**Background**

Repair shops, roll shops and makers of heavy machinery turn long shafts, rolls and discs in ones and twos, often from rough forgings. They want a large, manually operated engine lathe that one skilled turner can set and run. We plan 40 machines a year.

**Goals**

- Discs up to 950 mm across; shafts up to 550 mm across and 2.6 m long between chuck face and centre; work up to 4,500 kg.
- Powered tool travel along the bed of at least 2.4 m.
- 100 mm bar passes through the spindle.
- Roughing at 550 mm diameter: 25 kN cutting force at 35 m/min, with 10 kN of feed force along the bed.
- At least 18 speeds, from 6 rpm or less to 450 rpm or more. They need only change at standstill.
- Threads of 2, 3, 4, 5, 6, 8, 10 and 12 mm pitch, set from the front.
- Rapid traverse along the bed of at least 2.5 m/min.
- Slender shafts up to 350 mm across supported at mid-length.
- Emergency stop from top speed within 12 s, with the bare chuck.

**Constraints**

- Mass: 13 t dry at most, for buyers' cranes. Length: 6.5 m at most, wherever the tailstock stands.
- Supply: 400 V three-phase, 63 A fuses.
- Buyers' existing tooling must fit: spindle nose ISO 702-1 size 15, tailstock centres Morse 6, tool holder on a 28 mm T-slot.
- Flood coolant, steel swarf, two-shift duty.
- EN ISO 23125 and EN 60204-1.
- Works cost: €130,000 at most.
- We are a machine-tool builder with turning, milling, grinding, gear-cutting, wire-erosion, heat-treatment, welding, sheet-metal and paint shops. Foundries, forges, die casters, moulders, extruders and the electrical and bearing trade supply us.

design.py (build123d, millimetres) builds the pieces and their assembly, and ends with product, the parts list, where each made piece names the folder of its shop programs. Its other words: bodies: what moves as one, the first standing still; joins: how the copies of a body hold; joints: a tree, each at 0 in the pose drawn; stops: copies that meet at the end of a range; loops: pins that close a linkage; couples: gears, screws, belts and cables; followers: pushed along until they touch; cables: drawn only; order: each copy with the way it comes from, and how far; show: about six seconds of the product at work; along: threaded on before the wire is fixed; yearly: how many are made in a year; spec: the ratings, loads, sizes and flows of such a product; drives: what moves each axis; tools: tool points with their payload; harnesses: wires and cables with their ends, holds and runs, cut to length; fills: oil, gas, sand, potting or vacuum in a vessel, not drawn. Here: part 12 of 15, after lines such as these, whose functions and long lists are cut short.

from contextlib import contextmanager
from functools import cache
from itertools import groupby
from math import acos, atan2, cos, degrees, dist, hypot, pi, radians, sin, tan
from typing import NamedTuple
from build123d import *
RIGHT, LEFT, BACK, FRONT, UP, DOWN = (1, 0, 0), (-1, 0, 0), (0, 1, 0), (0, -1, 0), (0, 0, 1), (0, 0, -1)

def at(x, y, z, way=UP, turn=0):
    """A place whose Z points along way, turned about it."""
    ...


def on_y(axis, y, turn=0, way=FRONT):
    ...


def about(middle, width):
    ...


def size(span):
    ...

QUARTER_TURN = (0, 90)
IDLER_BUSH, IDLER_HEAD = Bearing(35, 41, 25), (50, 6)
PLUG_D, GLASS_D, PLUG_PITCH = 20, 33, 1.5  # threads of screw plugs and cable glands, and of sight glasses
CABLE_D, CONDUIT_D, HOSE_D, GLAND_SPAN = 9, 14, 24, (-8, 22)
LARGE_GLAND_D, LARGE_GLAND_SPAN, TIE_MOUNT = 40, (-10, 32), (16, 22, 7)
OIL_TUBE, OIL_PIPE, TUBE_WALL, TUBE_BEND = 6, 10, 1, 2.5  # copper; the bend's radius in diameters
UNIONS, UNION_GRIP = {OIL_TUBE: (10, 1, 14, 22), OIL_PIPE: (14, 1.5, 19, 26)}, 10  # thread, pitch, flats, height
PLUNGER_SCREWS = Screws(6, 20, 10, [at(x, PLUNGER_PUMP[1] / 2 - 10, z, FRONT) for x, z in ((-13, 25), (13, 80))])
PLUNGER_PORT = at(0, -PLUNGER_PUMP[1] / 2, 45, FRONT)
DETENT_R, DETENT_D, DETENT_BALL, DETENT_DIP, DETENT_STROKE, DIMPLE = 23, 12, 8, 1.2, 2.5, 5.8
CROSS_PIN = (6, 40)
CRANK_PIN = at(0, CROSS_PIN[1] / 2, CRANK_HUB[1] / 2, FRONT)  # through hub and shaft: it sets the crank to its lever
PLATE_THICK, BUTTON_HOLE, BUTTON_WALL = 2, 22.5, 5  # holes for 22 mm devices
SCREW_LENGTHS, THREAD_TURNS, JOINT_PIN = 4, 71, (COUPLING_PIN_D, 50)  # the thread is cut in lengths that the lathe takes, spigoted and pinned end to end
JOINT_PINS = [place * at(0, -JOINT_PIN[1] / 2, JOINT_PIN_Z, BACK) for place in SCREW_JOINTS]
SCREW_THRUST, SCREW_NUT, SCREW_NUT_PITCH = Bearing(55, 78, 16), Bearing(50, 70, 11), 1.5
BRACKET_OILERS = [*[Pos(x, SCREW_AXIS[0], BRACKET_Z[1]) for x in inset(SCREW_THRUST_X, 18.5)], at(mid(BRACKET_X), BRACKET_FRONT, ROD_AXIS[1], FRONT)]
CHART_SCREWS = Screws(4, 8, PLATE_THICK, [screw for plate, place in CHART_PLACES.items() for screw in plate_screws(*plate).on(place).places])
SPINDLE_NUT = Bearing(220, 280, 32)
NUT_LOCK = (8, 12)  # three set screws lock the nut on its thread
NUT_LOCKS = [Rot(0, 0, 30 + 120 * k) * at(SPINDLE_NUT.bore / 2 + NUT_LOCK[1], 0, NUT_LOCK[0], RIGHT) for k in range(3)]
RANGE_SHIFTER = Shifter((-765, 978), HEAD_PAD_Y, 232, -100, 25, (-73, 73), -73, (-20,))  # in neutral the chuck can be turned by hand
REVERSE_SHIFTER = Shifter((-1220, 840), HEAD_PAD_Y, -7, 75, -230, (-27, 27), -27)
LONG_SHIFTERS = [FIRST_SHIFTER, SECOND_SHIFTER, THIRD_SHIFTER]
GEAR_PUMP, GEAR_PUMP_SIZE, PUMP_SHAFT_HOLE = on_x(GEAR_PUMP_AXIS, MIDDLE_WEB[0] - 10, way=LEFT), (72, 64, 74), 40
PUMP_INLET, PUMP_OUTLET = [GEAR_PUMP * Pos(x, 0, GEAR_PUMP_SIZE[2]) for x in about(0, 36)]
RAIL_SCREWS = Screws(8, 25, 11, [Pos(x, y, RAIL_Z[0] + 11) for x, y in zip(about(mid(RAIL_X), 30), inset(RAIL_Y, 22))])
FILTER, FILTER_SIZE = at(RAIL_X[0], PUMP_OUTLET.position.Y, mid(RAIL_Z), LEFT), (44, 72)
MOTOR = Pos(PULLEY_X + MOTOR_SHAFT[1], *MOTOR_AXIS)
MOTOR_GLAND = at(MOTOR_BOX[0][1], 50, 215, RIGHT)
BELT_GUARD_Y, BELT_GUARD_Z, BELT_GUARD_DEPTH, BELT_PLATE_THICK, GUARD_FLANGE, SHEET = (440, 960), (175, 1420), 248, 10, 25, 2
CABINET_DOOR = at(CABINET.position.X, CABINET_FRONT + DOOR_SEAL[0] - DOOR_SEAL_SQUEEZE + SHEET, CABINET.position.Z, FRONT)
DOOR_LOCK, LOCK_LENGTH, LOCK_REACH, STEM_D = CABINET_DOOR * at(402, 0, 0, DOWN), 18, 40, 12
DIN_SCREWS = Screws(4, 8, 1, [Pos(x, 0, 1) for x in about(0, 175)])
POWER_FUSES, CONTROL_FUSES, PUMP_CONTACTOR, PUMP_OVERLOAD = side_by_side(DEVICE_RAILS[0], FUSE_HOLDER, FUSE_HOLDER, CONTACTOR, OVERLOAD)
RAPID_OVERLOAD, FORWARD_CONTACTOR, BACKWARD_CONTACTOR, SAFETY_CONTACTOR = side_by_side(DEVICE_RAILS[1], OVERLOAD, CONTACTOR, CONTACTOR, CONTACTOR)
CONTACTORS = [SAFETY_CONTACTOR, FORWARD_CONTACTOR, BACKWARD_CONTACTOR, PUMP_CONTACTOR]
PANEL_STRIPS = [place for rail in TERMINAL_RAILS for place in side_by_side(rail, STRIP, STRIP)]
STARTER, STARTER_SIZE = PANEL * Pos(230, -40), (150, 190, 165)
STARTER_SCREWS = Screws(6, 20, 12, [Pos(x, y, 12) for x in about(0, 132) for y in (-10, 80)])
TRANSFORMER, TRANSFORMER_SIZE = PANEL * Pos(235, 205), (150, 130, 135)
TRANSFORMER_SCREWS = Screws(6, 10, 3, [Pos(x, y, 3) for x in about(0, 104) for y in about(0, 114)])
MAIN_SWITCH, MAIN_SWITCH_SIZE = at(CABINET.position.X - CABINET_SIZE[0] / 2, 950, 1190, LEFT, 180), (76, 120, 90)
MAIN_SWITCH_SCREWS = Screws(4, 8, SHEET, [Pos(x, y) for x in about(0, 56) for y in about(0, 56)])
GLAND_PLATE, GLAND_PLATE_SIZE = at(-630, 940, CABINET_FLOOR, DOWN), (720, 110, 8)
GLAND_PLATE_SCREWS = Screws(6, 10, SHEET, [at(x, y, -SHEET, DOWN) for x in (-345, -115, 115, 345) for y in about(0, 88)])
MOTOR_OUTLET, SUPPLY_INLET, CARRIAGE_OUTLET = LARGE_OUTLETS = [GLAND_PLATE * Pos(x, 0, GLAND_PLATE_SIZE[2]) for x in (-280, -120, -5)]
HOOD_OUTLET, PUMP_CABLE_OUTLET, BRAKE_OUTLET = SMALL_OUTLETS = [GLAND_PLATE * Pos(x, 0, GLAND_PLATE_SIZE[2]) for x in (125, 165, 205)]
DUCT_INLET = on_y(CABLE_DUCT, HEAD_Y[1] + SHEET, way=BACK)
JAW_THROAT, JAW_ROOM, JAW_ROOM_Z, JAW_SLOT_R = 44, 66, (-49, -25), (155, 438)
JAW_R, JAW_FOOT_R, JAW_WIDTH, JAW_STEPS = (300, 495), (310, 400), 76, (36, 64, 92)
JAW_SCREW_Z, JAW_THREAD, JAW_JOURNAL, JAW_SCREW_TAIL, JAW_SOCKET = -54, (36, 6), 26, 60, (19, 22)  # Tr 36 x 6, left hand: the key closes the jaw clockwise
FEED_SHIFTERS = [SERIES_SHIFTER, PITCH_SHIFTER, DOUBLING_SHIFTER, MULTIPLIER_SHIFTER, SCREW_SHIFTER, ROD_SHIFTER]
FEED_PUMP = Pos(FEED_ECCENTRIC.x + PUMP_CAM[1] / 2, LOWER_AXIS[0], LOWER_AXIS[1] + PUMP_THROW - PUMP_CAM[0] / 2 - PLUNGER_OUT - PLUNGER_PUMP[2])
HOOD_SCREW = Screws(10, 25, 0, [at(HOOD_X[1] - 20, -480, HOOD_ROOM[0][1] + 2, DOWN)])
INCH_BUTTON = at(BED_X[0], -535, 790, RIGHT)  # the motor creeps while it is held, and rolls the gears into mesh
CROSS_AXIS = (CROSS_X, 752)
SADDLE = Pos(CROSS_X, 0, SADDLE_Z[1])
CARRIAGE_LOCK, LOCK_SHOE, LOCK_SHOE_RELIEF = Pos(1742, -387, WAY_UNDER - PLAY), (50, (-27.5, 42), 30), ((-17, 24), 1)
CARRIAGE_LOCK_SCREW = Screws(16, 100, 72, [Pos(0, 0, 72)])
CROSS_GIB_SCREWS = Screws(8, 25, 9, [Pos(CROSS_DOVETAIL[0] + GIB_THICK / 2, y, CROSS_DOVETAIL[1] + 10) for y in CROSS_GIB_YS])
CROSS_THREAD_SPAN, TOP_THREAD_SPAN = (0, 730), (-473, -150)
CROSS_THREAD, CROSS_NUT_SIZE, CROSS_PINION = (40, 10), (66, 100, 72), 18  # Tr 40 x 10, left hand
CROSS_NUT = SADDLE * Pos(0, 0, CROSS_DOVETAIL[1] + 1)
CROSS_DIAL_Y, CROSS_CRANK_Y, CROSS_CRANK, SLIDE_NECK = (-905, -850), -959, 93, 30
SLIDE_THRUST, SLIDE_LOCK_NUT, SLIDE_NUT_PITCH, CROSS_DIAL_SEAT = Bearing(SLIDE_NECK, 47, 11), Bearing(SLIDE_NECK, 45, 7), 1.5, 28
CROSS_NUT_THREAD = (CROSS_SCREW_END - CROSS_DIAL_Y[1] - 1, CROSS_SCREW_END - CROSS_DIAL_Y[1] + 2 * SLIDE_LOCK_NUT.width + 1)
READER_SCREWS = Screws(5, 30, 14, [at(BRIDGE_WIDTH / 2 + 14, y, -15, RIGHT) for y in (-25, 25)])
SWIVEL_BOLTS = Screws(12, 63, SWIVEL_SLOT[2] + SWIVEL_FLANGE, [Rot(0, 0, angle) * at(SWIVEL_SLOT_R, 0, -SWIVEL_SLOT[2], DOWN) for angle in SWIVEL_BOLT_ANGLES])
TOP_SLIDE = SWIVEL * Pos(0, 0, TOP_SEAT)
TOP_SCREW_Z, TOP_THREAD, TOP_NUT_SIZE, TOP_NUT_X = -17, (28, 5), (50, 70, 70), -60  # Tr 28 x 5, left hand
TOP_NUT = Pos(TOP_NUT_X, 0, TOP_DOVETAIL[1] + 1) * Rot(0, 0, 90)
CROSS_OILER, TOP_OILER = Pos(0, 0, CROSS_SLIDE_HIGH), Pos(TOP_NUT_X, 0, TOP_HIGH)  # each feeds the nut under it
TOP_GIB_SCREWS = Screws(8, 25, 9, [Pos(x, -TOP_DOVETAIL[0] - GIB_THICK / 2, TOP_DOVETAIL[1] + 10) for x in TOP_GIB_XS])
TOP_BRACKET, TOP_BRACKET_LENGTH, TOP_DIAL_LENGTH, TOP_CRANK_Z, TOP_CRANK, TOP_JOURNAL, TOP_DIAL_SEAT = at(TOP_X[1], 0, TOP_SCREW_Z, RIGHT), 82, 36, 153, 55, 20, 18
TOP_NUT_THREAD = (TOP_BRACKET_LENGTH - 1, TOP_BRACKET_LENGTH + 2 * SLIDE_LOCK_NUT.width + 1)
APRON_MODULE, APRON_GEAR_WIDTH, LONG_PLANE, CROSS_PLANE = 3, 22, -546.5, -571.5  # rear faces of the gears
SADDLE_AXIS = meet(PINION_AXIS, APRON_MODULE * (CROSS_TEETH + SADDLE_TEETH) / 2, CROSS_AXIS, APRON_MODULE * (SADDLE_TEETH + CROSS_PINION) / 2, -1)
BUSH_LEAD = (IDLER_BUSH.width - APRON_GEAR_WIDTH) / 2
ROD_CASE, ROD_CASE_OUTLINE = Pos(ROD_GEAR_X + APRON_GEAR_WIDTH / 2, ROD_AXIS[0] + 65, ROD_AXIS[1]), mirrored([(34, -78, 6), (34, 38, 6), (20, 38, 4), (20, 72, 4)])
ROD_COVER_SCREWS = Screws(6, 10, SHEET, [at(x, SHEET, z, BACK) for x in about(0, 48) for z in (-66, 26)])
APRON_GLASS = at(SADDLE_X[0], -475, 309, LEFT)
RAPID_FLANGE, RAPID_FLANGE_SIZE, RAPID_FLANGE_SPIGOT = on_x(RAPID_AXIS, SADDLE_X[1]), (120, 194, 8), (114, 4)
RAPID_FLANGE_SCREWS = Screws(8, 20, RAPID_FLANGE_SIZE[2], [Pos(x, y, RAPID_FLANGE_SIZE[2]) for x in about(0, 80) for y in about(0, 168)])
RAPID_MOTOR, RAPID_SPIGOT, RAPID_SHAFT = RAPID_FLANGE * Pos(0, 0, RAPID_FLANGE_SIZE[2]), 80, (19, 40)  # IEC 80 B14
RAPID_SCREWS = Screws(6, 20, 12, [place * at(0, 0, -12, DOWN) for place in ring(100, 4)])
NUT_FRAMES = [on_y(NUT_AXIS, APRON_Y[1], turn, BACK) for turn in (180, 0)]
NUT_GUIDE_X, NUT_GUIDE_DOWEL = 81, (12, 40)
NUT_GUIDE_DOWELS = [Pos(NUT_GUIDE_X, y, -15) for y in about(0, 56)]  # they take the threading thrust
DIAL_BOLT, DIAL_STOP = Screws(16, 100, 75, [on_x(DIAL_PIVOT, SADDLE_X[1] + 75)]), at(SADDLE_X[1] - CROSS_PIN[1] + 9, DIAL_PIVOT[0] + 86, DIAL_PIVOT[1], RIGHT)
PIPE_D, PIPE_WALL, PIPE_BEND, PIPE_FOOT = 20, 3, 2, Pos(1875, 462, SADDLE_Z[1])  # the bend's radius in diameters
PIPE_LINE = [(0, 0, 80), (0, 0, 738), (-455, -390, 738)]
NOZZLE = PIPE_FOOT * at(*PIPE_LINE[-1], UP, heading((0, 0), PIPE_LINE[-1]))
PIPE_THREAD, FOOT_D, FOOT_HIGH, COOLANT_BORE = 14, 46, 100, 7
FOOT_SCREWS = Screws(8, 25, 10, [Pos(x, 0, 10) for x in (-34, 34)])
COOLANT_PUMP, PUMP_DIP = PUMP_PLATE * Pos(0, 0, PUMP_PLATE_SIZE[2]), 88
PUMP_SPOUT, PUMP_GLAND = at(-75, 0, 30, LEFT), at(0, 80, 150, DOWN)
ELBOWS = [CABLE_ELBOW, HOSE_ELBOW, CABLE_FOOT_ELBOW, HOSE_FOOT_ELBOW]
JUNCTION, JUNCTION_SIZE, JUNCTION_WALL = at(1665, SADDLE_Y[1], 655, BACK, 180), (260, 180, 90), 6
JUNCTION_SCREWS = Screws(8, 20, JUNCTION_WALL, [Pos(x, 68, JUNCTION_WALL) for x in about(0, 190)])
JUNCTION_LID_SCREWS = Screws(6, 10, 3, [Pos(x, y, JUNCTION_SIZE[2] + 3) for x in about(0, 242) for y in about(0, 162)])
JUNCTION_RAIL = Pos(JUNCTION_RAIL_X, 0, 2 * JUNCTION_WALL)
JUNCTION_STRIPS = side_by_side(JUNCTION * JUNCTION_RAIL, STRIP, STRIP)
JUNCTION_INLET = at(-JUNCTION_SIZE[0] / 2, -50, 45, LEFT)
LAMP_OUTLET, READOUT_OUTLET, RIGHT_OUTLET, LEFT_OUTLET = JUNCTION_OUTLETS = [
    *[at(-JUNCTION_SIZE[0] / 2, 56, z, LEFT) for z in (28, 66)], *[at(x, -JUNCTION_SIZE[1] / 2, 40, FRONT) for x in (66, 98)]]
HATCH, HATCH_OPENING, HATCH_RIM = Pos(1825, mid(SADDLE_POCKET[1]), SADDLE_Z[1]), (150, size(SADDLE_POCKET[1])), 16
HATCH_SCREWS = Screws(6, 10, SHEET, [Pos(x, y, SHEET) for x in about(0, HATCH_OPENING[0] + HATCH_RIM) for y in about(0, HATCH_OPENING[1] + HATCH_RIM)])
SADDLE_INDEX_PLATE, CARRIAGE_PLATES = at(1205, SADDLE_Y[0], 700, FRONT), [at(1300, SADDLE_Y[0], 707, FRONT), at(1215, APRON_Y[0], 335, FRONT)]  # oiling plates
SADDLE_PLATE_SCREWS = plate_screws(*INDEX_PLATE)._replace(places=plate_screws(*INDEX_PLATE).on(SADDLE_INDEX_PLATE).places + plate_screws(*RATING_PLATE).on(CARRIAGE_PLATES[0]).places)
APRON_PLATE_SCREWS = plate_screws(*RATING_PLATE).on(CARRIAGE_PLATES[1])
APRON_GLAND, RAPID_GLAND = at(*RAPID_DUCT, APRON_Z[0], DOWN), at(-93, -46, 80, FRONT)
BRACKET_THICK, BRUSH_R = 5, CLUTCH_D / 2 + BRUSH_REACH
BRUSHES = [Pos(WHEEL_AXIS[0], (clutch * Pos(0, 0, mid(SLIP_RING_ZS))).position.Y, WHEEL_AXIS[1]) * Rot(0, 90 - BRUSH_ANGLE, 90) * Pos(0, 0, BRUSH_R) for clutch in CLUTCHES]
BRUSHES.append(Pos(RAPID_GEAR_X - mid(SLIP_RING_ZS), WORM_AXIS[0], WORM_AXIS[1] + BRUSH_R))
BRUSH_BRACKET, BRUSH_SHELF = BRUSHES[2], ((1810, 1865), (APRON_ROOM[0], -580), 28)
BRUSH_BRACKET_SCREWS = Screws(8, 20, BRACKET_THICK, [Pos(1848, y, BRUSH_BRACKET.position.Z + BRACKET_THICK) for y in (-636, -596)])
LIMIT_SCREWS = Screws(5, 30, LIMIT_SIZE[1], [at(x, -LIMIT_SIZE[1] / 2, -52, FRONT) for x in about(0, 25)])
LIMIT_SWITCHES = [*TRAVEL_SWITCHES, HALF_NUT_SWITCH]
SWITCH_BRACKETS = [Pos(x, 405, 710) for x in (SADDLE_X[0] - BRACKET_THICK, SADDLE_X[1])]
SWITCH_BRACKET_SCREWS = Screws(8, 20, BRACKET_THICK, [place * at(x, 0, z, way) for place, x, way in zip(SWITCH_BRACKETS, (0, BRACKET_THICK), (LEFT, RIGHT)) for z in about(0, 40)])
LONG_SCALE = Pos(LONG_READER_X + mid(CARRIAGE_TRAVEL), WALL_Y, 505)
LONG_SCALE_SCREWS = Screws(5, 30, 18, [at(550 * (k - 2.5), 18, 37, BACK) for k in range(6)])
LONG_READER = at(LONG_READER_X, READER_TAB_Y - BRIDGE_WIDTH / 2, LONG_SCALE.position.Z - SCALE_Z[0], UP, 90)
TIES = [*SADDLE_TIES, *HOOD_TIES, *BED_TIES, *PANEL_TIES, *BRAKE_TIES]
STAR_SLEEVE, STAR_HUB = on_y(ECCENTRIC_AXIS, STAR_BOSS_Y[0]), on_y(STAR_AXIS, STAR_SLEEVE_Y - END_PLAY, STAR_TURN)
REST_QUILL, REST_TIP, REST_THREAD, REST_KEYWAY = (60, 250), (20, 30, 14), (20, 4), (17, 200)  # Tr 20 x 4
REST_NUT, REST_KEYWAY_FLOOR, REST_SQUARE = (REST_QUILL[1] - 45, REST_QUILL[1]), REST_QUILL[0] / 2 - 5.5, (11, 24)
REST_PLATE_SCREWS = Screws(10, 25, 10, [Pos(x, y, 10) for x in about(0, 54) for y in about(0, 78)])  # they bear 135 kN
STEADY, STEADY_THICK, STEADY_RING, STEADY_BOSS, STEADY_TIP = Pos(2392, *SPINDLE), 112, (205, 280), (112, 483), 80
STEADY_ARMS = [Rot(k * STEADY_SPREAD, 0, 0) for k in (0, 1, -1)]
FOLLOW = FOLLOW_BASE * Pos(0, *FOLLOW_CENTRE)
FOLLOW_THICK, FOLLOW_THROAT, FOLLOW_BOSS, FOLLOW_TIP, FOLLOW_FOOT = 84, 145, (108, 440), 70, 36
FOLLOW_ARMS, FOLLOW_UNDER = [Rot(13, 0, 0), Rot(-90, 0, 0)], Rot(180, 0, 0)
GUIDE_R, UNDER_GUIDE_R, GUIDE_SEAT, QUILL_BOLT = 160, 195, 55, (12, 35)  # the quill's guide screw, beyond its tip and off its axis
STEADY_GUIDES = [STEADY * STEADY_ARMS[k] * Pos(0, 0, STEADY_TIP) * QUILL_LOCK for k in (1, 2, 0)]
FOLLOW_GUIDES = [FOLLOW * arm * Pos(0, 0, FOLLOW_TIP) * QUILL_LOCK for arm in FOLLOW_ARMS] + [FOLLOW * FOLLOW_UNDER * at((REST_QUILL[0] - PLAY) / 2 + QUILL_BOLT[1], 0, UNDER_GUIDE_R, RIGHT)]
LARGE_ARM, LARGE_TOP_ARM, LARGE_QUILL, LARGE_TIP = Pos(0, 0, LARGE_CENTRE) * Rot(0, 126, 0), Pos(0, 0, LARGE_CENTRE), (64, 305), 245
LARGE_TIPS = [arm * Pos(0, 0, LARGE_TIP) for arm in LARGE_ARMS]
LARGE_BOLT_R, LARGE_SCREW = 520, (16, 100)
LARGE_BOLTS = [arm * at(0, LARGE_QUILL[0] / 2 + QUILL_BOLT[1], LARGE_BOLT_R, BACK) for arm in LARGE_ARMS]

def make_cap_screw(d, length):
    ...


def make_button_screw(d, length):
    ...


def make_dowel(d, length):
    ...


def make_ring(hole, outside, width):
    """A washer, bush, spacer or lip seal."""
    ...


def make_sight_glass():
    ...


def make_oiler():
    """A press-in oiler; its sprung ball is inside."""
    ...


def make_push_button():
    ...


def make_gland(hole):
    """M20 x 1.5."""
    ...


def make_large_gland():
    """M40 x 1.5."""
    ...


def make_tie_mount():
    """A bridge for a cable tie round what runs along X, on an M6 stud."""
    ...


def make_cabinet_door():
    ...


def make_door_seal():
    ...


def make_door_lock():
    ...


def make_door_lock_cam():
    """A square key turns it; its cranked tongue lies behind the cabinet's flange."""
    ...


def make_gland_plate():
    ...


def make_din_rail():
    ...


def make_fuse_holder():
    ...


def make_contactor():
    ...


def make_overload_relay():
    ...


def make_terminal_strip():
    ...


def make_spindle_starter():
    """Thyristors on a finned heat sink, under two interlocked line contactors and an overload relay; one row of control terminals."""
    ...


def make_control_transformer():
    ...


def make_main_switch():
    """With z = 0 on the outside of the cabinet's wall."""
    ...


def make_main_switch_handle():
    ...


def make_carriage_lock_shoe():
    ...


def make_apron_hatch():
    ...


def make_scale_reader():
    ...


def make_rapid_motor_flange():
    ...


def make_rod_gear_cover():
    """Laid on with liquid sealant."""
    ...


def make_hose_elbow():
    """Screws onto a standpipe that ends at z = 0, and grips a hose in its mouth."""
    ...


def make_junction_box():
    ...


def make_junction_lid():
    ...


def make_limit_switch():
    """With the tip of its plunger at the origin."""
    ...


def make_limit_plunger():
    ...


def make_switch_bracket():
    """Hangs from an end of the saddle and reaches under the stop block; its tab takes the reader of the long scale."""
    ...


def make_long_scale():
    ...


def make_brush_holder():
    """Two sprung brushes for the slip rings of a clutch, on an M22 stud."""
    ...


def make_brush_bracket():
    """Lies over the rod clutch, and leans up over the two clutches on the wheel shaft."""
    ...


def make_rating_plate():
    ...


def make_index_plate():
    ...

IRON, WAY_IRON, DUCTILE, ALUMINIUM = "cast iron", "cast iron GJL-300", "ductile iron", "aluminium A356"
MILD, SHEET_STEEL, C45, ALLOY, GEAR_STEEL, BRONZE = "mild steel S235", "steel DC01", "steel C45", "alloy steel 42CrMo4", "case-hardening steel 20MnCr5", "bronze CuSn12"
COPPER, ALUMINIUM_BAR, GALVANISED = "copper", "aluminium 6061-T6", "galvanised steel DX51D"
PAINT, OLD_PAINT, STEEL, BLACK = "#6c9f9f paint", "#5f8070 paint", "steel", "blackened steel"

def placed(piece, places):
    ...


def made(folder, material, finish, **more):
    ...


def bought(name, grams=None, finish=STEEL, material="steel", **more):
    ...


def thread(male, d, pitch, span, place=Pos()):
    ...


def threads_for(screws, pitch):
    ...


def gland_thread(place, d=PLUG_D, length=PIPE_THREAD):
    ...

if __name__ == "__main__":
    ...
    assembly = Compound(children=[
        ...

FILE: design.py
        *placed(make_fuse_holder(), [POWER_FUSES, CONTROL_FUSES]),  # Fuse holder
        *placed(make_contactor(), CONTACTORS),  # Contactor
        *placed(make_overload_relay(), [RAPID_OVERLOAD, PUMP_OVERLOAD]),  # Overload relay
        *placed(make_terminal_strip(), PANEL_STRIPS),  # Terminal strip
        STARTER * make_spindle_starter(),  # Spindle starter
        *placed(make_cap_screw(*STARTER_SCREWS[:2]), STARTER_SCREWS.on(STARTER).places),  # Screw M6x20
        TRANSFORMER * make_control_transformer(),  # Control transformer
        *placed(make_button_screw(*TRANSFORMER_SCREWS[:2]), TRANSFORMER_SCREWS.on(TRANSFORMER).places),  # Cover screw
        MAIN_SWITCH * make_main_switch(),  # Main switch
        MAIN_SWITCH * make_main_switch_handle(),  # Main switch handle
        *placed(make_button_screw(*MAIN_SWITCH_SCREWS[:2]), MAIN_SWITCH_SCREWS.on(MAIN_SWITCH).places),  # Plate screw
        GLAND_PLATE * make_gland_plate(),  # Gland plate
        *placed(make_button_screw(*GLAND_PLATE_SCREWS[:2]), GLAND_PLATE_SCREWS.on(GLAND_PLATE).places),  # Cover screw
        *placed(make_large_gland(), [*LARGE_OUTLETS, MOTOR * MOTOR_GLAND]),  # Large gland
        *placed(make_gland(CABLE_D), [*SMALL_OUTLETS, COOLANT_PUMP * PUMP_GLAND]),  # Cable gland
        DUCT_INLET * make_gland(CONDUIT_D),  # Conduit gland
        CABINET_DOOR * make_cabinet_door(),  # Cabinet door
        CABINET_DOOR * Pos(0, 0, SHEET) * make_door_seal(),  # Door seal
        DOOR_LOCK * make_door_lock(),  # Door lock
        DOOR_LOCK * Pos(0, 0, -SHEET - 6) * make_ring(22, 30, 6),  # Button nut
        DOOR_LOCK * Rot(0, 0, QUARTER_TURN[1]) * make_door_lock_cam(),  # Door lock cam
        # Electrics on the carriage
        JUNCTION * make_junction_box(),  # Junction box
        *placed(make_cap_screw(*JUNCTION_SCREWS[:2]), JUNCTION_SCREWS.on(JUNCTION).places),  # Cap screw
        JUNCTION * JUNCTION_RAIL * make_din_rail(),  # DIN rail
        *placed(make_button_screw(*DIN_SCREWS[:2]), DIN_SCREWS.on(JUNCTION * JUNCTION_RAIL).places),  # Plate screw
        *placed(make_terminal_strip(), JUNCTION_STRIPS),  # Terminal strip
        JUNCTION * JUNCTION_INLET * make_large_gland(),  # Large gland
        *placed(make_gland(CABLE_D), [JUNCTION * place for place in JUNCTION_OUTLETS]),  # Cable gland
        JUNCTION * make_junction_lid(),  # Junction lid
        *placed(make_button_screw(*JUNCTION_LID_SCREWS[:2]), JUNCTION_LID_SCREWS.on(JUNCTION).places),  # Cover screw
        *placed(make_switch_bracket(), SWITCH_BRACKETS),  # Switch bracket
        *placed(make_cap_screw(*SWITCH_BRACKET_SCREWS[:2]), SWITCH_BRACKET_SCREWS.places),  # Cap screw
        *placed(make_limit_switch(), LIMIT_SWITCHES),  # Limit switch
        *placed(make_limit_plunger(), LIMIT_SWITCHES),  # Limit switch plunger
        *placed(make_cap_screw(*LIMIT_SCREWS[:2]), LIMIT_SCREWS.on(*LIMIT_SWITCHES).places),  # Scale screw
        LONG_READER * make_scale_reader(),  # Scale reader
        *placed(make_cap_screw(*READER_SCREWS[:2]), READER_SCREWS.on(LONG_READER).places),  # Scale screw
        LONG_SCALE * make_long_scale(),  # Long scale
        *placed(make_cap_screw(*LONG_SCALE_SCREWS[:2]), LONG_SCALE_SCREWS.on(LONG_SCALE).places),  # Scale screw
        BRUSH_BRACKET * make_brush_bracket(),  # Brush bracket
        *placed(make_cap_screw(*BRUSH_BRACKET_SCREWS[:2]), BRUSH_BRACKET_SCREWS.places),  # Cap screw
        *placed(make_brush_holder(), BRUSHES),  # Brush holder
        *placed(make_ring(22, 30, 6), [place * Pos(0, 0, BRACKET_THICK) for place in BRUSHES]),  # Button nut
        INCH_BUTTON * make_push_button(),  # Push button
        INCH_BUTTON * Pos(0, 0, -BUTTON_WALL - 6) * make_ring(22, 30, 6),  # Button nut
        *placed(make_gland(CONDUIT_D), [APRON_GLAND, RAPID_MOTOR * RAPID_GLAND]),  # Conduit gland
        *placed(make_hose_elbow(), ELBOWS),  # Hose elbow
        *placed(make_tie_mount(), TIES),  # Tie mount
        *placed(make_oiler(), BRACKET_OILERS),  # Oiler
        *placed(make_oiler(), [SADDLE * CROSS_OILER, TOP_SLIDE * TOP_OILER]),  # Oiler
        # Covers and lock of the carriage
        RAPID_FLANGE * make_rapid_motor_flange(),  # Rapid motor flange
        *placed(make_cap_screw(*RAPID_FLANGE_SCREWS[:2]), RAPID_FLANGE_SCREWS.on(RAPID_FLANGE).places),  # Cap screw
        ROD_CASE * make_rod_gear_cover(),  # Rod gear cover
        *placed(make_button_screw(*ROD_COVER_SCREWS[:2]), ROD_COVER_SCREWS.on(ROD_CASE).places),  # Cover screw
        APRON_GLASS * make_sight_glass(),  # Sight glass
        HATCH * make_apron_hatch(),  # Apron hatch
        *placed(make_button_screw(*HATCH_SCREWS[:2]), HATCH_SCREWS.on(HATCH).places),  # Cover screw
        CARRIAGE_LOCK * make_carriage_lock_shoe(),  # Carriage lock shoe
        *placed(make_cap_screw(*CARRIAGE_LOCK_SCREW[:2]), CARRIAGE_LOCK_SCREW.on(CARRIAGE_LOCK).places),  # Screw M16x100
        SADDLE_INDEX_PLATE * make_index_plate(),  # Index plate
        *placed(make_rating_plate(), CARRIAGE_PLATES),  # Rating plate
        *placed(make_button_screw(*CHART_SCREWS[:2]), SADDLE_PLATE_SCREWS.places + APRON_PLATE_SCREWS.places),  # Plate screw

        # Pins and screws of the levers, slides and rests
        *placed(make_dowel(*CROSS_PIN), [shifter.crank_place * CRANK_PIN for shifter in (REVERSE_SHIFTER, RANGE_SHIFTER, *LONG_SHIFTERS, *FEED_SHIFTERS)]),  # Lever pin
        TOP_SLIDE * TOP_BRACKET * Pos(0, 0, TOP_CRANK_Z) * at(-CROSS_PIN[1] / 2, 0, 0, RIGHT) * make_dowel(*CROSS_PIN),  # Lever pin
        DIAL_STOP * make_dowel(*CROSS_PIN),  # Lever pin
        *placed(make_dowel(*NUT_GUIDE_DOWEL), [frame * place for frame in NUT_FRAMES for place in NUT_GUIDE_DOWELS]),  # Dowel 12x40
        *placed(make_cap_screw(*REST_PLATE_SCREWS[:2]), REST_PLATE_SCREWS.on(*[STEADY * STEADY_ARMS[k] * Pos(0, 0, STEADY_BOSS[1]) for k in (1, 2, 0)]).places),  # Screw M10x25
        *placed(make_cap_screw(*REST_PLATE_SCREWS[:2]), REST_PLATE_SCREWS.on(*[FOLLOW * arm * Pos(0, 0, FOLLOW_BOSS[1]) for arm in FOLLOW_ARMS]).places),  # Screw M10x25
        HOOD_SCREW.places[0] * make_cap_screw(*HOOD_SCREW[:2]),  # Screw M10x25
        LARGE_TIPS[0] * Pos(0, 0, REST_TIP[0] + LARGE_QUILL[1] + LARGE_SCREW[1]) * make_cap_screw(*LARGE_SCREW),  # Screw M16x100
        STAR_HUB * Rot(0, 0, 45) * at(-25, 0, 14, RIGHT) * make_dowel(8, 50),  # Pin 8x50
        *placed(make_cap_screw(*RAIL_SCREWS[:2]), RAIL_SCREWS.places),  # Screw M8x25
        *placed(make_cap_screw(*PLUNGER_SCREWS[:2]), PLUNGER_SCREWS.on(FEED_PUMP).places),  # Screw M6x20
        *placed(make_cap_screw(*CROSS_GIB_SCREWS[:2]), CROSS_GIB_SCREWS.on(SADDLE).places),  # Screw M8x25
        *placed(make_cap_screw(*TOP_GIB_SCREWS[:2]), TOP_GIB_SCREWS.on(TOP_SLIDE).places),  # Screw M8x25
        *placed(make_cap_screw(*QUILL_BOLT), [*STEADY_GUIDES, *FOLLOW_GUIDES, *LARGE_BOLTS]),  # Screw M12x35
        *placed(make_dowel(*JOINT_PIN), JOINT_PINS),  # Pin 8x50
        on_y(SADDLE_AXIS, CROSS_PLANE + BUSH_LEAD) * make_ring(*IDLER_BUSH),  # Idler bush
    ])

product = {
    "name": "Heavy engine lathe, 1067 x 3048",
    "yearly": 40,
    "pieces": {
        # Bed
        "Bed": made("bed", WAY_IRON, PAINT),
        "Levelling screw": bought("ISO4017 M30x100"),
        "Front strainer": made("front_strainer", SHEET_STEEL, PAINT),
        "Rear strainer": made("rear_strainer", SHEET_STEEL, PAINT),
        "Pump plate": made("pump_plate", MILD, PAINT),
        "Coolant pump": bought("immersion coolant pump 400 V 0.12 kW, 22 l/min", 6000, "grey paint", threads=[gland_thread(PUMP_GLAND)]),
        "Rack": made("rack", C45, STEEL),
        "Screw M12x55": bought("ISO4762 M12x55"),
        "Stop block": made("stop_block", MILD, BLACK),
        "Buffer": bought("rubber buffer 25 x 15 with M6 stud", 16, "black rubber", "rubber NBR", threads=[thread(True, 6, 1, (0, -10))]),
        # Headstock
        "Dowel 16x100": bought("ISO2338 16x100"),
        "Headstock": made("headstock", IRON, PAINT),
        "Cabinet": made("cabinet", SHEET_STEEL, "#8a8678 paint"),
        "Cabinet corner": made("cabinet_corner", MILD, "#8a8678 paint"),
        "Headstock bolt": bought("ISO4017 M24x70"),
        "Short crank": made("short_crank", MILD, STEEL),
        "Shift shoe": made("shift_shoe", BRONZE, "bronze"),
        "Range crank": made("range_crank", MILD, STEEL),
        "Fork pin": made("fork_pin", BRONZE, "bronze"),
        "First speed crank": made("first_speed_crank", MILD, STEEL),
        "Short lever shaft": made("short_lever_shaft", C45, STEEL),
        "Range lever shaft": made("range_lever_shaft", C45, STEEL),
        "Speed lever shaft": made("speed_lever_shaft", C45, STEEL),
        "Reverse cluster": made("reverse_cluster", GEAR_STEEL, STEEL),
        "Bearing 6206 inner ring": bought("BEARING 6206"),
        "Bearing 6206 outer ring": bought("BEARING 6206"),
        "Reverse shaft": made("reverse_shaft", ALLOY, STEEL),
        "Reverse shaft cap": made("reverse_shaft_cap", IRON, PAINT),
        "Cap screw": bought("ISO4762 M8x20"),
        "Tumbler gear": made("tumbler_gear", GEAR_STEEL, STEEL),
        "Idler bush": bought("bronze bush 35 x 41 x 25", 72, "bronze", "bronze"),
        "Idler stud": made("idler_stud", C45, STEEL),
        "Screw M16x55": bought("ISO4762 M16x55"),
        "Range fork": made("range_fork", DUCTILE, "cast iron"),
        "Fork rod": made("fork_rod", C45, STEEL),
        "Range cluster": made("range_cluster", GEAR_STEEL, STEEL),
        "Back gear 80": made("back_gear_80", GEAR_STEEL, STEEL),
        "Back gear 55": made("back_gear_55", GEAR_STEEL, STEEL),
        "Back shaft": made("back_shaft", ALLOY, STEEL),
        "Bearing 6312 inner ring": bought("BEARING 6312"),
        "Bearing 6312 outer ring": bought("BEARING 6312"),
        "Bearing 22215 inner ring": bought("spherical roller bearing 22215 E, 75 x 130 x 31", 600),
        "Bearing 22215 outer ring": bought("spherical roller bearing 22215 E, 75 x 130 x 31", 1100),
        "Set screw M8": bought("ISO4026 M8x12"),
        "First cluster": made("first_cluster", GEAR_STEEL, STEEL),
        "Second gear 40": made("second_gear_40", GEAR_STEEL, STEEL),
        "Second shaft": made("second_shaft", GEAR_STEEL, STEEL),
        "Bearing 6310 inner ring": bought("BEARING 6310"),
        "Bearing 6310 outer ring": bought("BEARING 6310"),
        "Input gear 30": made("input_gear_30", GEAR_STEEL, STEEL),
        "Input gear 24": made("input_gear_24", GEAR_STEEL, STEEL),
        "Input gear 38": made("input_gear_38", GEAR_STEEL, STEEL),
        "Input shaft": made("input_shaft", ALLOY, STEEL),
        "Second cluster": made("second_cluster", GEAR_STEEL, STEEL),
        "Third cluster": made("third_cluster", GEAR_STEEL, STEEL),
        "Third shaft": made("third_shaft", ALLOY, STEEL),
        "Shaft cap": made("shaft_cap", IRON, PAINT),
        "Back shaft cap": made("back_shaft_cap", IRON, PAINT),
        "Input shaft cap": made("input_shaft_cap", IRON, PAINT),
        "Brake flange": made("brake_flange", IRON, PAINT),
        "Input seal": bought("lip seal 48 x 65 x 7", 12, "black rubber", "rubber NBR"),
        "Brake body": bought("spring-applied multi-disc brake 24 V 60 W, 400 N m", 15000),
        "Brake hub": bought("spring-applied multi-disc brake 24 V 60 W, 400 N m", 2200),
        "Screw M6x80": bought("ISO4762 M6x80"),
        "Brake cover": made("brake_cover", ALUMINIUM_BAR, OLD_PAINT),
        # Spindle
        "Bull gear": made("bull_gear", GEAR_STEEL, STEEL),
        "Fast gear": made("fast_gear", GEAR_STEEL, STEEL),
        "Forward feed gear": made("forward_feed_gear", GEAR_STEEL, STEEL),
        "Backward feed gear": made("backward_feed_gear", GEAR_STEEL, STEEL),
        "Spindle": made("spindle", ALLOY, STEEL),
        "Main bearing inner ring": bought("tapered roller bearing 32044 X, 220 x 340 x 76", 9000),
        "Main bearing outer ring": bought("tapered roller bearing 32044 X, 220 x 340 x 76", 15000),
        "Main bearing spacer": made("main_bearing_spacer", C45, STEEL),
        "Spindle nut": bought("precision lock nut Tr 220 x 4, for three locking screws", 5000,
                              threads=[thread(False, SPINDLE_NUT.bore, 4, (0, SPINDLE_NUT.width)), *[thread(False, NUT_LOCK[0], 1.25, (-NUT_LOCK[1], 17), place) for place in NUT_LOCKS]]),
        "Key 45x110": bought("parallel key DIN 6885 A 45 x 25 x 110", 886),
        "Nose cap": made("nose_cap", IRON, PAINT),
        "Tail bearing inner ring": bought("cylindrical roller bearing NU 1032, 160 x 240 x 38", 2000),
        "Tail bearing outer ring": bought("cylindrical roller bearing NU 1032, 160 x 240 x 38", 4000),
        "Tail cap": made("tail_cap", IRON, PAINT),
        "Tail seal": bought("lip seal 150 x 180 x 15", 140, "black rubber", "rubber NBR"),
        # Middle bearings, circlips and oil circuit
        "Bearing 6012 inner ring": bought("BEARING 6012"),
        "Bearing 6012 outer ring": bought("BEARING 6012"),
        "Circlip 72": bought("circlip DIN 471 72 x 2.5", 22, BLACK, "spring steel", flexible=True),
        "Circlip 92": bought("circlip DIN 471 92 x 3", 48, BLACK, "spring steel", flexible=True),
        "Circlip 60": bought("circlip DIN 471 60 x 2", 13, BLACK, "spring steel", flexible=True),
        "Pump driver": made("pump_driver", GEAR_STEEL, STEEL),
        "Gear pump": bought("reversible gear pump 4 cm3, 3 l/min, with relief valve 3 bar", 2200, "cast iron", "cast iron",
                           threads=[thread(False, *UNIONS[OIL_PIPE][:2], (0, -12), GEAR_PUMP.inverse() * port) for port in (PUMP_INLET, PUMP_OUTLET)]),
        "Gear pump shaft": bought("reversible gear pump 4 cm3, 3 l/min, with relief valve 3 bar", 150),
        "Screw M8x25": bought("ISO4762 M8x25"),
        "Pump gear": made("pump_gear", C45, STEEL),
        "Oil rail": made("oil_rail", ALUMINIUM_BAR, "aluminium"),
        "Oil filter": bought("in-line oil filter 60 um, M14 x 1.5", 220, "aluminium", "aluminium",
                             threads=[thread(True, *UNIONS[OIL_PIPE][:2], (0, -10)), thread(False, *UNIONS[OIL_PIPE][:2], (FILTER_SIZE[1], FILTER_SIZE[1] - 12))]),
        "Pipe union": bought("compression union for tube 10, M14 x 1.5", 45, "brass", "brass", threads=[thread(True, *UNIONS[OIL_PIPE][:2], (0, -8))]),
        "Tube union": bought("compression union for tube 6, M10 x 1", 22, "brass", "brass", threads=[thread(True, *UNIONS[OIL_TUBE][:2], (0, -8))]),
        "Suction pipe": made("suction_pipe", COPPER, COPPER),
        "Suction strainer": bought("suction strainer 44 x 110 with compression socket for tube 10", 180, "zinc steel"),
        "Pressure pipe": made("pressure_pipe", COPPER, COPPER),
        "Main bearing tube": made("main_bearing_tube", COPPER, COPPER),
        "Tail bearing tube": made("tail_bearing_tube", COPPER, COPPER),
        "Spray tube": made("spray_tube", COPPER, COPPER),
        "Sight glass tube": made("sight_glass_tube", COPPER, COPPER),
        # Headstock controls and lid
        "Long crank": made("long_crank", MILD, STEEL),
        "Range selector": made("range_selector", DUCTILE, "chrome"),
        "Stop pin": bought("ISO2338 6x16"),
        "Detent": bought("ball spring plunger M12, heavy spring 45 to 80 N", 15, threads=[thread(True, DETENT_D, 1.75, (0.5, 26))]),
        "Detent ball": bought("ball spring plunger M12, heavy spring 45 to 80 N", 2),
        "Knob": bought("pear knob 36 with M10 stud", 60, "black plastic", "bakelite", threads=[thread(True, 10, 1.5, (0, -12))]),
        "Long lever": made("long_lever", DUCTILE, "chrome"),
        "Lid gasket": made("lid_gasket", "rubber NBR", "black rubber"),
        "Headstock lid": made("headstock_lid", IRON, PAINT),
        "Eye bolt": bought("eye bolt DIN 580 M16", 280, BLACK, threads=[thread(True, 16, 2, (0, -27))]),
        "Filler cap": bought("filler cap with breather M48 x 2", 150, BLACK, threads=[thread(True, 48, 2, (0, -12))]),
        "Sight glass": bought("oil sight glass M33 x 1.5", 40, "aluminium", "aluminium", threads=[thread(True, 33, 1.5, (0, -14))]),
        "Drain plug": bought("screw plug DIN 908 M20 x 1.5", 45, threads=[thread(True, 20, 1.5, (0, -14))]),
        "Speed chart": made("speed_chart", "aluminium 5052-H32", "aluminium"),
        "Thread chart": made("thread_chart", "aluminium 5052-H32", "aluminium"),
        "Rating plate": made("rating_plate", "aluminium 5052-H32", "aluminium"),
        "Plate screw": bought("ISO7380 M4x8"),
        "Button station": made("button_station", ALUMINIUM, "#8d8a8c paint"),
        "Push button": bought("push button 22 mm, 1 NO + 1 NC", 60, "black plastic", "PA6", threads=[thread(True, 22, 1.5, (0, -16))]),
        "Button nut": bought("ring nut M22 x 1.5", 3, "black plastic", "PA6", threads=[thread(False, 22, 1.5, (0, 6))]),
        "Emergency stop button": bought("emergency stop button 22 mm, 2 NC", 60, "red plastic", "PA6", threads=[thread(True, 22, 1.5, (0, -16))]),
        "Cable gland": bought("cable gland M20 x 1.5 for cable 9", 12, "grey plastic", "PA6", threads=[thread(True, PLUG_D, PLUG_PITCH, (0, -8))]),
        "Conduit gland": bought("conduit gland M20 x 1.5 for conduit 14", 12, "grey plastic", "PA6", threads=[thread(True, PLUG_D, PLUG_PITCH, (0, -8))]),
        # Main drive and cabinet
        "Stud M20x200": bought("ROD M20x200"),
        "Nut M20": bought("ISO4032 M20"),
        "Motor plate": made("motor_plate", MILD, PAINT),
        "Main motor": bought("three-phase motor IEC 180M B3, 400 V 22 kW 1460 rpm", 172400, "grey paint", "cast iron", threads=[gland_thread(MOTOR_GLAND, LARGE_GLAND_D)]),
        "Main motor shaft": bought("three-phase motor IEC 180M B3, 400 V 22 kW 1460 rpm", 2600, threads=[thread(False, 10, 1.5, (0, 24))]),
        "Belt guard plate": made("belt_guard_plate", MILD, PAINT),
        "Key 14x63": bought("parallel key DIN 6885 A 14 x 9 x 63", 85),
        "Motor pulley": made("motor_pulley", IRON, "cast iron"),
        "Large end washer": made("large_end_washer", C45, BLACK),
        "Screw M10x25": bought("ISO4762 M10x25"),
        "Input pulley": made("input_pulley", IRON, "cast iron"),
        "Belt": bought("banded V-belt 5 SPB 2650", 3500, "black rubber", "rubber"),
        "Belt guard": made("belt_guard", SHEET_STEEL, PAINT),
        "Hinge pin half": bought("weld-on lift-off hinge 16 x 80, pin half", 80),
        "Hinge socket half": bought("weld-on lift-off hinge 16 x 80, socket half", 60),
        # Chuck
        "Drive button": made("drive_button", C45, STEEL),
        "Chuck body": made("chuck_body", "cast steel", STEEL),
        "Chuck jaw": made("chuck_jaw", GEAR_STEEL, BLACK, threads=[thread(False, *JAW_THREAD, JAW_FOOT_R, at(-JAW_R[0], 0, JAW_SCREW_Z, RIGHT))]),
        "Jaw screw": made("jaw_screw", ALLOY, STEEL, threads=[thread(True, *JAW_THREAD, (0, size(JAW_SLOT_R) + JAW_SCREW_TAIL))]),
        "Jaw thrust block": made("jaw_thrust_block", ALLOY, STEEL),
        "Chuck bolt": bought("ISO4762 M24x130"),
        "T nut": bought("T-nut DIN 508 22 x M20", 150, BLACK, threads=[thread(False, 20, 2.5, (-14, 14))]),
        "Driving dog": made("driving_dog", MILD, BLACK),
        "Washer M20": bought("ISO7089 M20"),
        "Bolt M20x50": bought("ISO4017 M20x50"),
        # Feed box
        "Dowel 12x40": bought("ISO2338 12x40"),
        "Feed box": made("feed_box", IRON, PAINT),
        "Bearing 6205 inner ring": bought("BEARING 6205"),
        "Bearing 6205 outer ring": bought("BEARING 6205"),
        "Output shaft": made("output_shaft", ALLOY, STEEL),
        "Rod cluster": made("rod_cluster", GEAR_STEEL, STEEL),
        "Set screw M6": bought("ISO4026 M6x8"),
        "Pitch gear 54": made("pitch_gear_54", GEAR_STEEL, STEEL),
        "Pitch gear 36": made("pitch_gear_36", GEAR_STEEL, STEEL),
        "Feed gear 45": made("feed_gear_45", GEAR_STEEL, STEEL),
        "Feed gear 30": made("feed_gear_30", GEAR_STEEL, STEEL),
        "Cone shaft": made("cone_shaft", ALLOY, STEEL),
        "Bearing spacer": made("bearing_spacer", C45, STEEL),
        "Series gear 50": made("series_gear_50", GEAR_STEEL, STEEL),
        "Feed input shaft": made("feed_input_shaft", ALLOY, STEEL),
        "Multiplier gear 60": made("multiplier_gear_60", GEAR_STEEL, STEEL),
        "Rod driver 40": made("rod_driver_40", GEAR_STEEL, STEEL),
        "Screw cluster": made("screw_cluster", GEAR_STEEL, STEEL),
        "Selector shaft": made("selector_shaft", ALLOY, STEEL),
        "Series cluster": made("series_cluster", GEAR_STEEL, STEEL),
        "Pitch cluster": made("pitch_cluster", GEAR_STEEL, STEEL),
        "Pitch shaft": made("pitch_shaft", ALLOY, STEEL),
        "Doubling cluster": made("doubling_cluster", GEAR_STEEL, STEEL),
        "Multiplier cluster": made("multiplier_cluster", GEAR_STEEL, STEEL),
        "Rod idler hub": made("rod_idler_hub", C45, STEEL),
        "Rod idler": made("rod_idler", GEAR_STEEL, STEEL),
        "Rod idler bush": bought("bronze bush 40 x 46 x 16", 52, "bronze", "bronze"),
        "Rod idler ring": made("rod_idler_ring", C45, STEEL),
        "Multiplier shaft": made("multiplier_shaft", ALLOY, STEEL),
        "Feed box cap": made("feed_box_cap", IRON, PAINT),
        "Feed input cap": made("feed_input_cap", IRON, PAINT),
        "Output shaft cap": made("output_shaft_cap", IRON, "cast iron"),
        "Output seal": bought("lip seal 24 x 41 x 7", 12, "black rubber", "rubber NBR"),
        "Pump eccentric": made("pump_eccentric", GEAR_STEEL, STEEL),
        "Plunger pump": bought("cam-driven plunger oil pump 12 x 6, with spring and valves", 800, "cast iron", "cast iron", threads=[thread(False, *UNIONS[OIL_TUBE][:2], (0, -10), PLUNGER_PORT)]),
        "Pump plunger": bought("cam-driven plunger oil pump 12 x 6, with spring and valves", 50),
        "Tube tee": bought("compression tee for tube 6", 45, "brass", "brass"),
        "Feed oil riser": made("feed_oil_riser", COPPER, COPPER),
        "Short drip tube": made("short_drip_tube", COPPER, COPPER),
        "Long drip tube": made("long_drip_tube", COPPER, COPPER),
        "Feed box gasket": made("feed_box_gasket", "rubber NBR", "black rubber"),
        "Feed box cover": made("feed_box_cover", IRON, "#6f6562 paint"),
        "Index plate": made("index_plate", "aluminium 5052-H32", "aluminium"),
        "Short lever": made("short_lever", DUCTILE, "chrome"),
        "Pitch dial": made("pitch_dial", IRON, "cast iron"),
        "Rod lever shaft": made("rod_lever_shaft", C45, STEEL),
        # Change gears
        "Change gear spacer": made("change_gear_spacer", C45, STEEL),
        "Change gear seal": bought("lip seal 32 x 49 x 7", 12, "black rubber", "rubber NBR"),
        "Hood frame": made("hood_frame", IRON, PAINT),
        "Ammeter": bought("panel ammeter 0 to 60 A, cutout 68", 250, "black plastic", "ABS"),
        "Pilot lamp": bought("pilot lamp 22 mm, 24 V", 60, "#30405a plastic", "PA6", threads=[thread(True, 22, 1.5, (0, -16))]),
        "Quadrant": made("quadrant", MILD, BLACK),
        "Key 8x45": bought("parallel key DIN 6885 A 8 x 7 x 45", 19),
        "Change gear 40": made("change_gear_40", C45, STEEL),
        "End washer": made("end_washer", C45, BLACK),
        "Change gear 80": made("change_gear_80", C45, STEEL),
        "Change gear 35": made("change_gear_35", C45, STEEL),
        "Change gear 63": made("change_gear_63", C45, STEEL),
        "Change gear 127": made("change_gear_127", GEAR_STEEL, STEEL),
        "Change gear hood": made("change_gear_hood", ALUMINIUM, PAINT),
        "Hood magnet": bought("pot magnet 20 x 7 with M6 stud, 100 N", 18, "zinc steel", threads=[thread(True, 6, 1, (0, -10))]),
        "Hood switch": bought("magnetic interlock switch 24 V, with lead", 40, "red plastic", "PA6"),
        # Saddle
        "Saddle": made("saddle", WAY_IRON, OLD_PAINT),
        "Keeper plate": made("keeper_plate", IRON, "cast iron"),
        "Screw M16x35": bought("ISO4762 M16x35"),
        "Way wiper": made("way_wiper", "rubber PU", "black rubber"),
        "Saddle gear": made("saddle_gear", GEAR_STEEL, STEEL),
        "Saddle gear axle": made("saddle_gear_axle", C45, STEEL),
        "Apron hatch": made("apron_hatch", SHEET_STEEL, OLD_PAINT),
        "Carriage lock shoe": made("carriage_lock_shoe", C45, STEEL),
        # Apron
        "Apron": made("apron", IRON, "#6f6562 paint"),
        "Worm shaft gear": made("worm_shaft_gear", GEAR_STEEL, STEEL),
        "Worm shaft": made("worm_shaft", GEAR_STEEL, STEEL),
        "Worm bearing block": made("worm_bearing_block", IRON, "cast iron"),
        "Apron cap": made("apron_cap", IRON, "cast iron"),
        "Rapid motor": bought("three-phase motor IEC 80 B14 with oil-tight flange, 400 V 0.75 kW 1400 rpm", 10850, PAINT, "aluminium", threads=[*threads_for(RAPID_SCREWS, 1), gland_thread(RAPID_GLAND)]),
        "Rapid motor shaft": bought("three-phase motor IEC 80 B14 with oil-tight flange, 400 V 0.75 kW 1400 rpm", 150),
        "Key 6x18": bought("parallel key DIN 6885 A 6 x 6 x 18", 5),
        "Screw M6x20": bought("ISO4762 M6x20"),
        "Slip hub": bought("friction torque limiter 63 x 44 for running in oil, bore 19 with keyway, spigot 40, set to 10.5 N m", 600),
        "Rapid pinion": made("rapid_pinion", GEAR_STEEL, STEEL),
        "Rapid motor flange": made("rapid_motor_flange", MILD, OLD_PAINT),
        "Rod gear cover": made("rod_gear_cover", SHEET_STEEL, OLD_PAINT),
        "Rod gear": made("rod_gear", ALLOY, STEEL),
        "Worm wheel": made("worm_wheel", BRONZE, "bronze"),
        "Clutch rotor": bought("electromagnetic tooth clutch 24 V 25 W, 250 N m", 2200),
        "Clutch drum": bought("electromagnetic tooth clutch 24 V 25 W, 250 N m", 1200),
        "Long feed gear": made("long_feed_gear", GEAR_STEEL, STEEL),
        "Cross feed gear": made("cross_feed_gear", GEAR_STEEL, STEEL),
        "Clutch spacer": made("clutch_spacer", C45, STEEL),
        "Rod clutch gear": made("rod_clutch_gear", GEAR_STEEL, STEEL),
        "Wheel shaft": made("wheel_shaft", ALLOY, STEEL),
        "Shim ring": bought("support ring DIN 988 30 x 40 x 2", 9, STEEL),
        "Pinion bush": bought("bronze bush 45 x 53 x 100 with oil hole and groove", 490, "bronze", "bronze"),
        "Apron bull gear": made("apron_bull_gear", GEAR_STEEL, STEEL),
        "Cross idler": made("cross_idler", GEAR_STEEL, STEEL),
        "Rack pinion": made("rack_pinion", GEAR_STEEL, STEEL),
        "Key 10x20": bought("parallel key DIN 6885 A 10 x 8 x 20", 12),
        "Pinion spacer": made("pinion_spacer", C45, STEEL),
        "Inner hand idler": made("inner_hand_idler", GEAR_STEEL, STEEL),
        "Outer hand idler": made("outer_hand_idler", GEAR_STEEL, STEEL),
        "Idler axle": made("idler_axle", C45, STEEL),
        "Handwheel shaft": made("handwheel_shaft", C45, STEEL),
        "Handwheel bracket": made("handwheel_bracket", IRON, "cast iron"),
        "Half nut cam": made("half_nut_cam", C45, STEEL),
        "Half nut": made("half_nut", BRONZE, "bronze"),
        "Half nut guide": made("half_nut_guide", C45, STEEL),
        "Screw M16x100": bought("ISO4762 M16x100"),
        "Way oil pump": bought("hand lubrication pump with push knob, return spring and check valves, 3 cm3 a stroke", 1800, OLD_PAINT),
        "Carriage dial": made("carriage_dial", C45, STEEL),
        "Carriage handwheel": made("carriage_handwheel", IRON, "#c4ad62 paint"),
        # Lead screw and feed rod
        "Screw coupling": made("screw_coupling", C45, STEEL),
        "Lead screw": made("lead_screw", C45, STEEL),
        "Lead screw journal": made("lead_screw_journal", C45, STEEL),
        "Rod coupling": bought("ball-detent safety coupling 60 x 127, bores 24 and 36 with cross holes, set to 12 N m", 1850),
        "Feed rod": made("feed_rod", C45, STEEL),
        "End bracket": made("end_bracket", IRON, PAINT),
        "Screw bush": bought("bronze bush 55 x 65 x 80", 605, "bronze", "bronze"),
        "Lead screw thrust bearing": bought("thrust ball bearing 51111, 55 x 78 x 16", 230),
        "Lock nut KM10": bought("lock nut KM 10, M50 x 1.5", 150, threads=[thread(False, SCREW_NUT.bore, SCREW_NUT_PITCH, (0, SCREW_NUT.width))]),
        # Cross slide
        "Cross nut": made("cross_nut", BRONZE, "bronze", threads=[thread(False, *CROSS_THREAD, about(0, CROSS_NUT_SIZE[1]), CROSS_NUT.inverse() * on_y(CROSS_AXIS, 0))]),
        "Cross screw": made("cross_screw", C45, STEEL, threads=[thread(True, *CROSS_THREAD, CROSS_THREAD_SPAN), thread(True, SLIDE_NECK, SLIDE_NUT_PITCH, CROSS_NUT_THREAD)]),
        "Cross screw bracket": made("cross_screw_bracket", IRON, "cast iron"),
        "Slide screw bearing": bought("thrust ball bearing 51106, 30 x 47 x 11", 63),
        "Lock nut KM6": bought("lock nut KM 6, M30 x 1.5", 43, threads=[thread(False, SLIDE_NECK, SLIDE_NUT_PITCH, (0, SLIDE_LOCK_NUT.width))]),
        "Cross dial": made("cross_dial", C45, STEEL),
        "Cross crank": made("cross_crank", DUCTILE, "chrome"),
        "Lever pin": bought("ISO2338 6x40"),
        "Handle": bought("revolving handle 105 with M10 stud", 280, "chrome", threads=[thread(True, 10, 1.5, (0, -14))]),
        "Cross slide": made("cross_slide", WAY_IRON, "cast iron"),
        "Cross gib": made("cross_gib", IRON, "cast iron"),
        "Screw M12x35": bought("ISO4762 M12x35"),
        "Slide wiper": made("slide_wiper", "brass C260", "brass"),
        "Cover screw": bought("ISO7380 M6x10"),
        "Chip cover": made("chip_cover", SHEET_STEEL, "zinc steel"),
        "Linear scale": bought("glass linear scale 870, 5 um", 900, "aluminium", "aluminium"),
        "Scale screw": bought("ISO4762 M5x30"),
        "Scale reader": bought("encoder head for glass linear scale, 5 V", 120, "aluminium", "aluminium"),
        "Scale cover": made("scale_cover", SHEET_STEEL, "#2e2b2e paint"),
        # Swivel and top slide
        "Swivel bolt": bought("T-slot bolt DIN 787 M12 x 14 x 63, 8.8", 85, BLACK, threads=[thread(True, SWIVEL_BOLTS.d, 1.75, (-23, -SWIVEL_BOLTS.length))]),
        "Swivel": made("swivel", WAY_IRON, OLD_PAINT),
        "Nut M12": bought("ISO4032 M12"),
        "Top nut": made("top_nut", BRONZE, "bronze", threads=[thread(False, *TOP_THREAD, about(0, TOP_NUT_SIZE[1]), at(0, 0, TOP_SCREW_Z - TOP_NUT.position.Z, FRONT))]),
        "Top screw": made("top_screw", C45, STEEL, threads=[thread(True, *TOP_THREAD, TOP_THREAD_SPAN), thread(True, SLIDE_NECK, SLIDE_NUT_PITCH, TOP_NUT_THREAD)]),
        "Top screw bracket": made("top_screw_bracket", IRON, PAINT),
        "Top slide": made("top_slide", WAY_IRON, OLD_PAINT),
        "Top gib": made("top_gib", IRON, "cast iron"),
        "Top dial": made("top_dial", C45, STEEL),
        "Top crank": made("top_crank", DUCTILE, "chrome"),
        # Fittings on the carriage
        "Screw guard": made("screw_guard", SHEET_STEEL, "zinc steel"),
        "Motor shield": made("motor_shield", SHEET_STEEL, OLD_PAINT),
        "Joystick box": bought("four-way joystick switch, spring return, with interlocked feed selector (along, off, across), in a box", 1300, PAINT, "aluminium"),
        "Joystick": bought("four-way joystick switch, spring return, with interlocked feed selector (along, off, across), in a box", 90, "black plastic"),
        "Carriage button box": made("carriage_button_box", ALUMINIUM_BAR, PAINT),
        "Threading dial bracket": made("threading_dial_bracket", IRON, OLD_PAINT),
        "Threading dial": made("threading_dial", C45, STEEL),
        "Threading dial gear": made("threading_dial_gear", BRONZE, "bronze"),
        "Pipe foot": made("pipe_foot", IRON, PAINT, threads=[thread(False, PIPE_D, PLUG_PITCH, (PIPE_LINE[0][2], FOOT_HIGH))]),
        "Coolant pipe": made("coolant_pipe", MILD, "#55525a paint", threads=[thread(True, PIPE_D, PLUG_PITCH, (PIPE_LINE[0][2], FOOT_HIGH)), thread(True, PIPE_D, PLUG_PITCH, (0, PIPE_THREAD), PIPE_FOOT.inverse() * NOZZLE * at(0, 0, 0, LEFT))]),
        "Coolant nozzle": bought("coolant nozzle with swivel and plug valve, M20 x 1.5", 700, threads=[thread(False, PIPE_D, PLUG_PITCH, (-PIPE_THREAD, 0), at(0, 0, 0, RIGHT))]),
        "Coolant valve handle": bought("coolant nozzle with swivel and plug valve, M20 x 1.5", 30, "yellow paint"),
        "Post plate": made("post_plate", MILD, "#3c3c48 paint"),
        "Readout post": made("readout_post", MILD, "#3c3c48 paint"),
        "Readout": bought("two-axis digital readout 230 V 15 W", 1900, "#45424c paint", "aluminium", threads=threads_for(FOOT_SCREWS, 1.25)),
        "Work lamp": bought("machine lamp on a stem, 24 V 40 W", 1800, "#55525a paint"),
        "Outrigger": made("outrigger", MILD, OLD_PAINT),
        "Hose standpipe": made("hose_standpipe", MILD, OLD_PAINT),
        "Cable standpipe": made("cable_standpipe", MILD, OLD_PAINT),
        "Pipe clamp half": bought("twin pipe clamp half 28", 35, "black plastic", "PP"),
        "Screw M10x55": bought("ISO4762 M10x55"),
        # Steady rest
        "Steady base": made("steady_base", IRON, PAINT),
        "Rest quill": made("rest_quill", C45, STEEL, threads=[thread(False, *REST_THREAD, REST_NUT)]),
        "Rest tip": made("rest_tip", BRONZE, "bronze"),
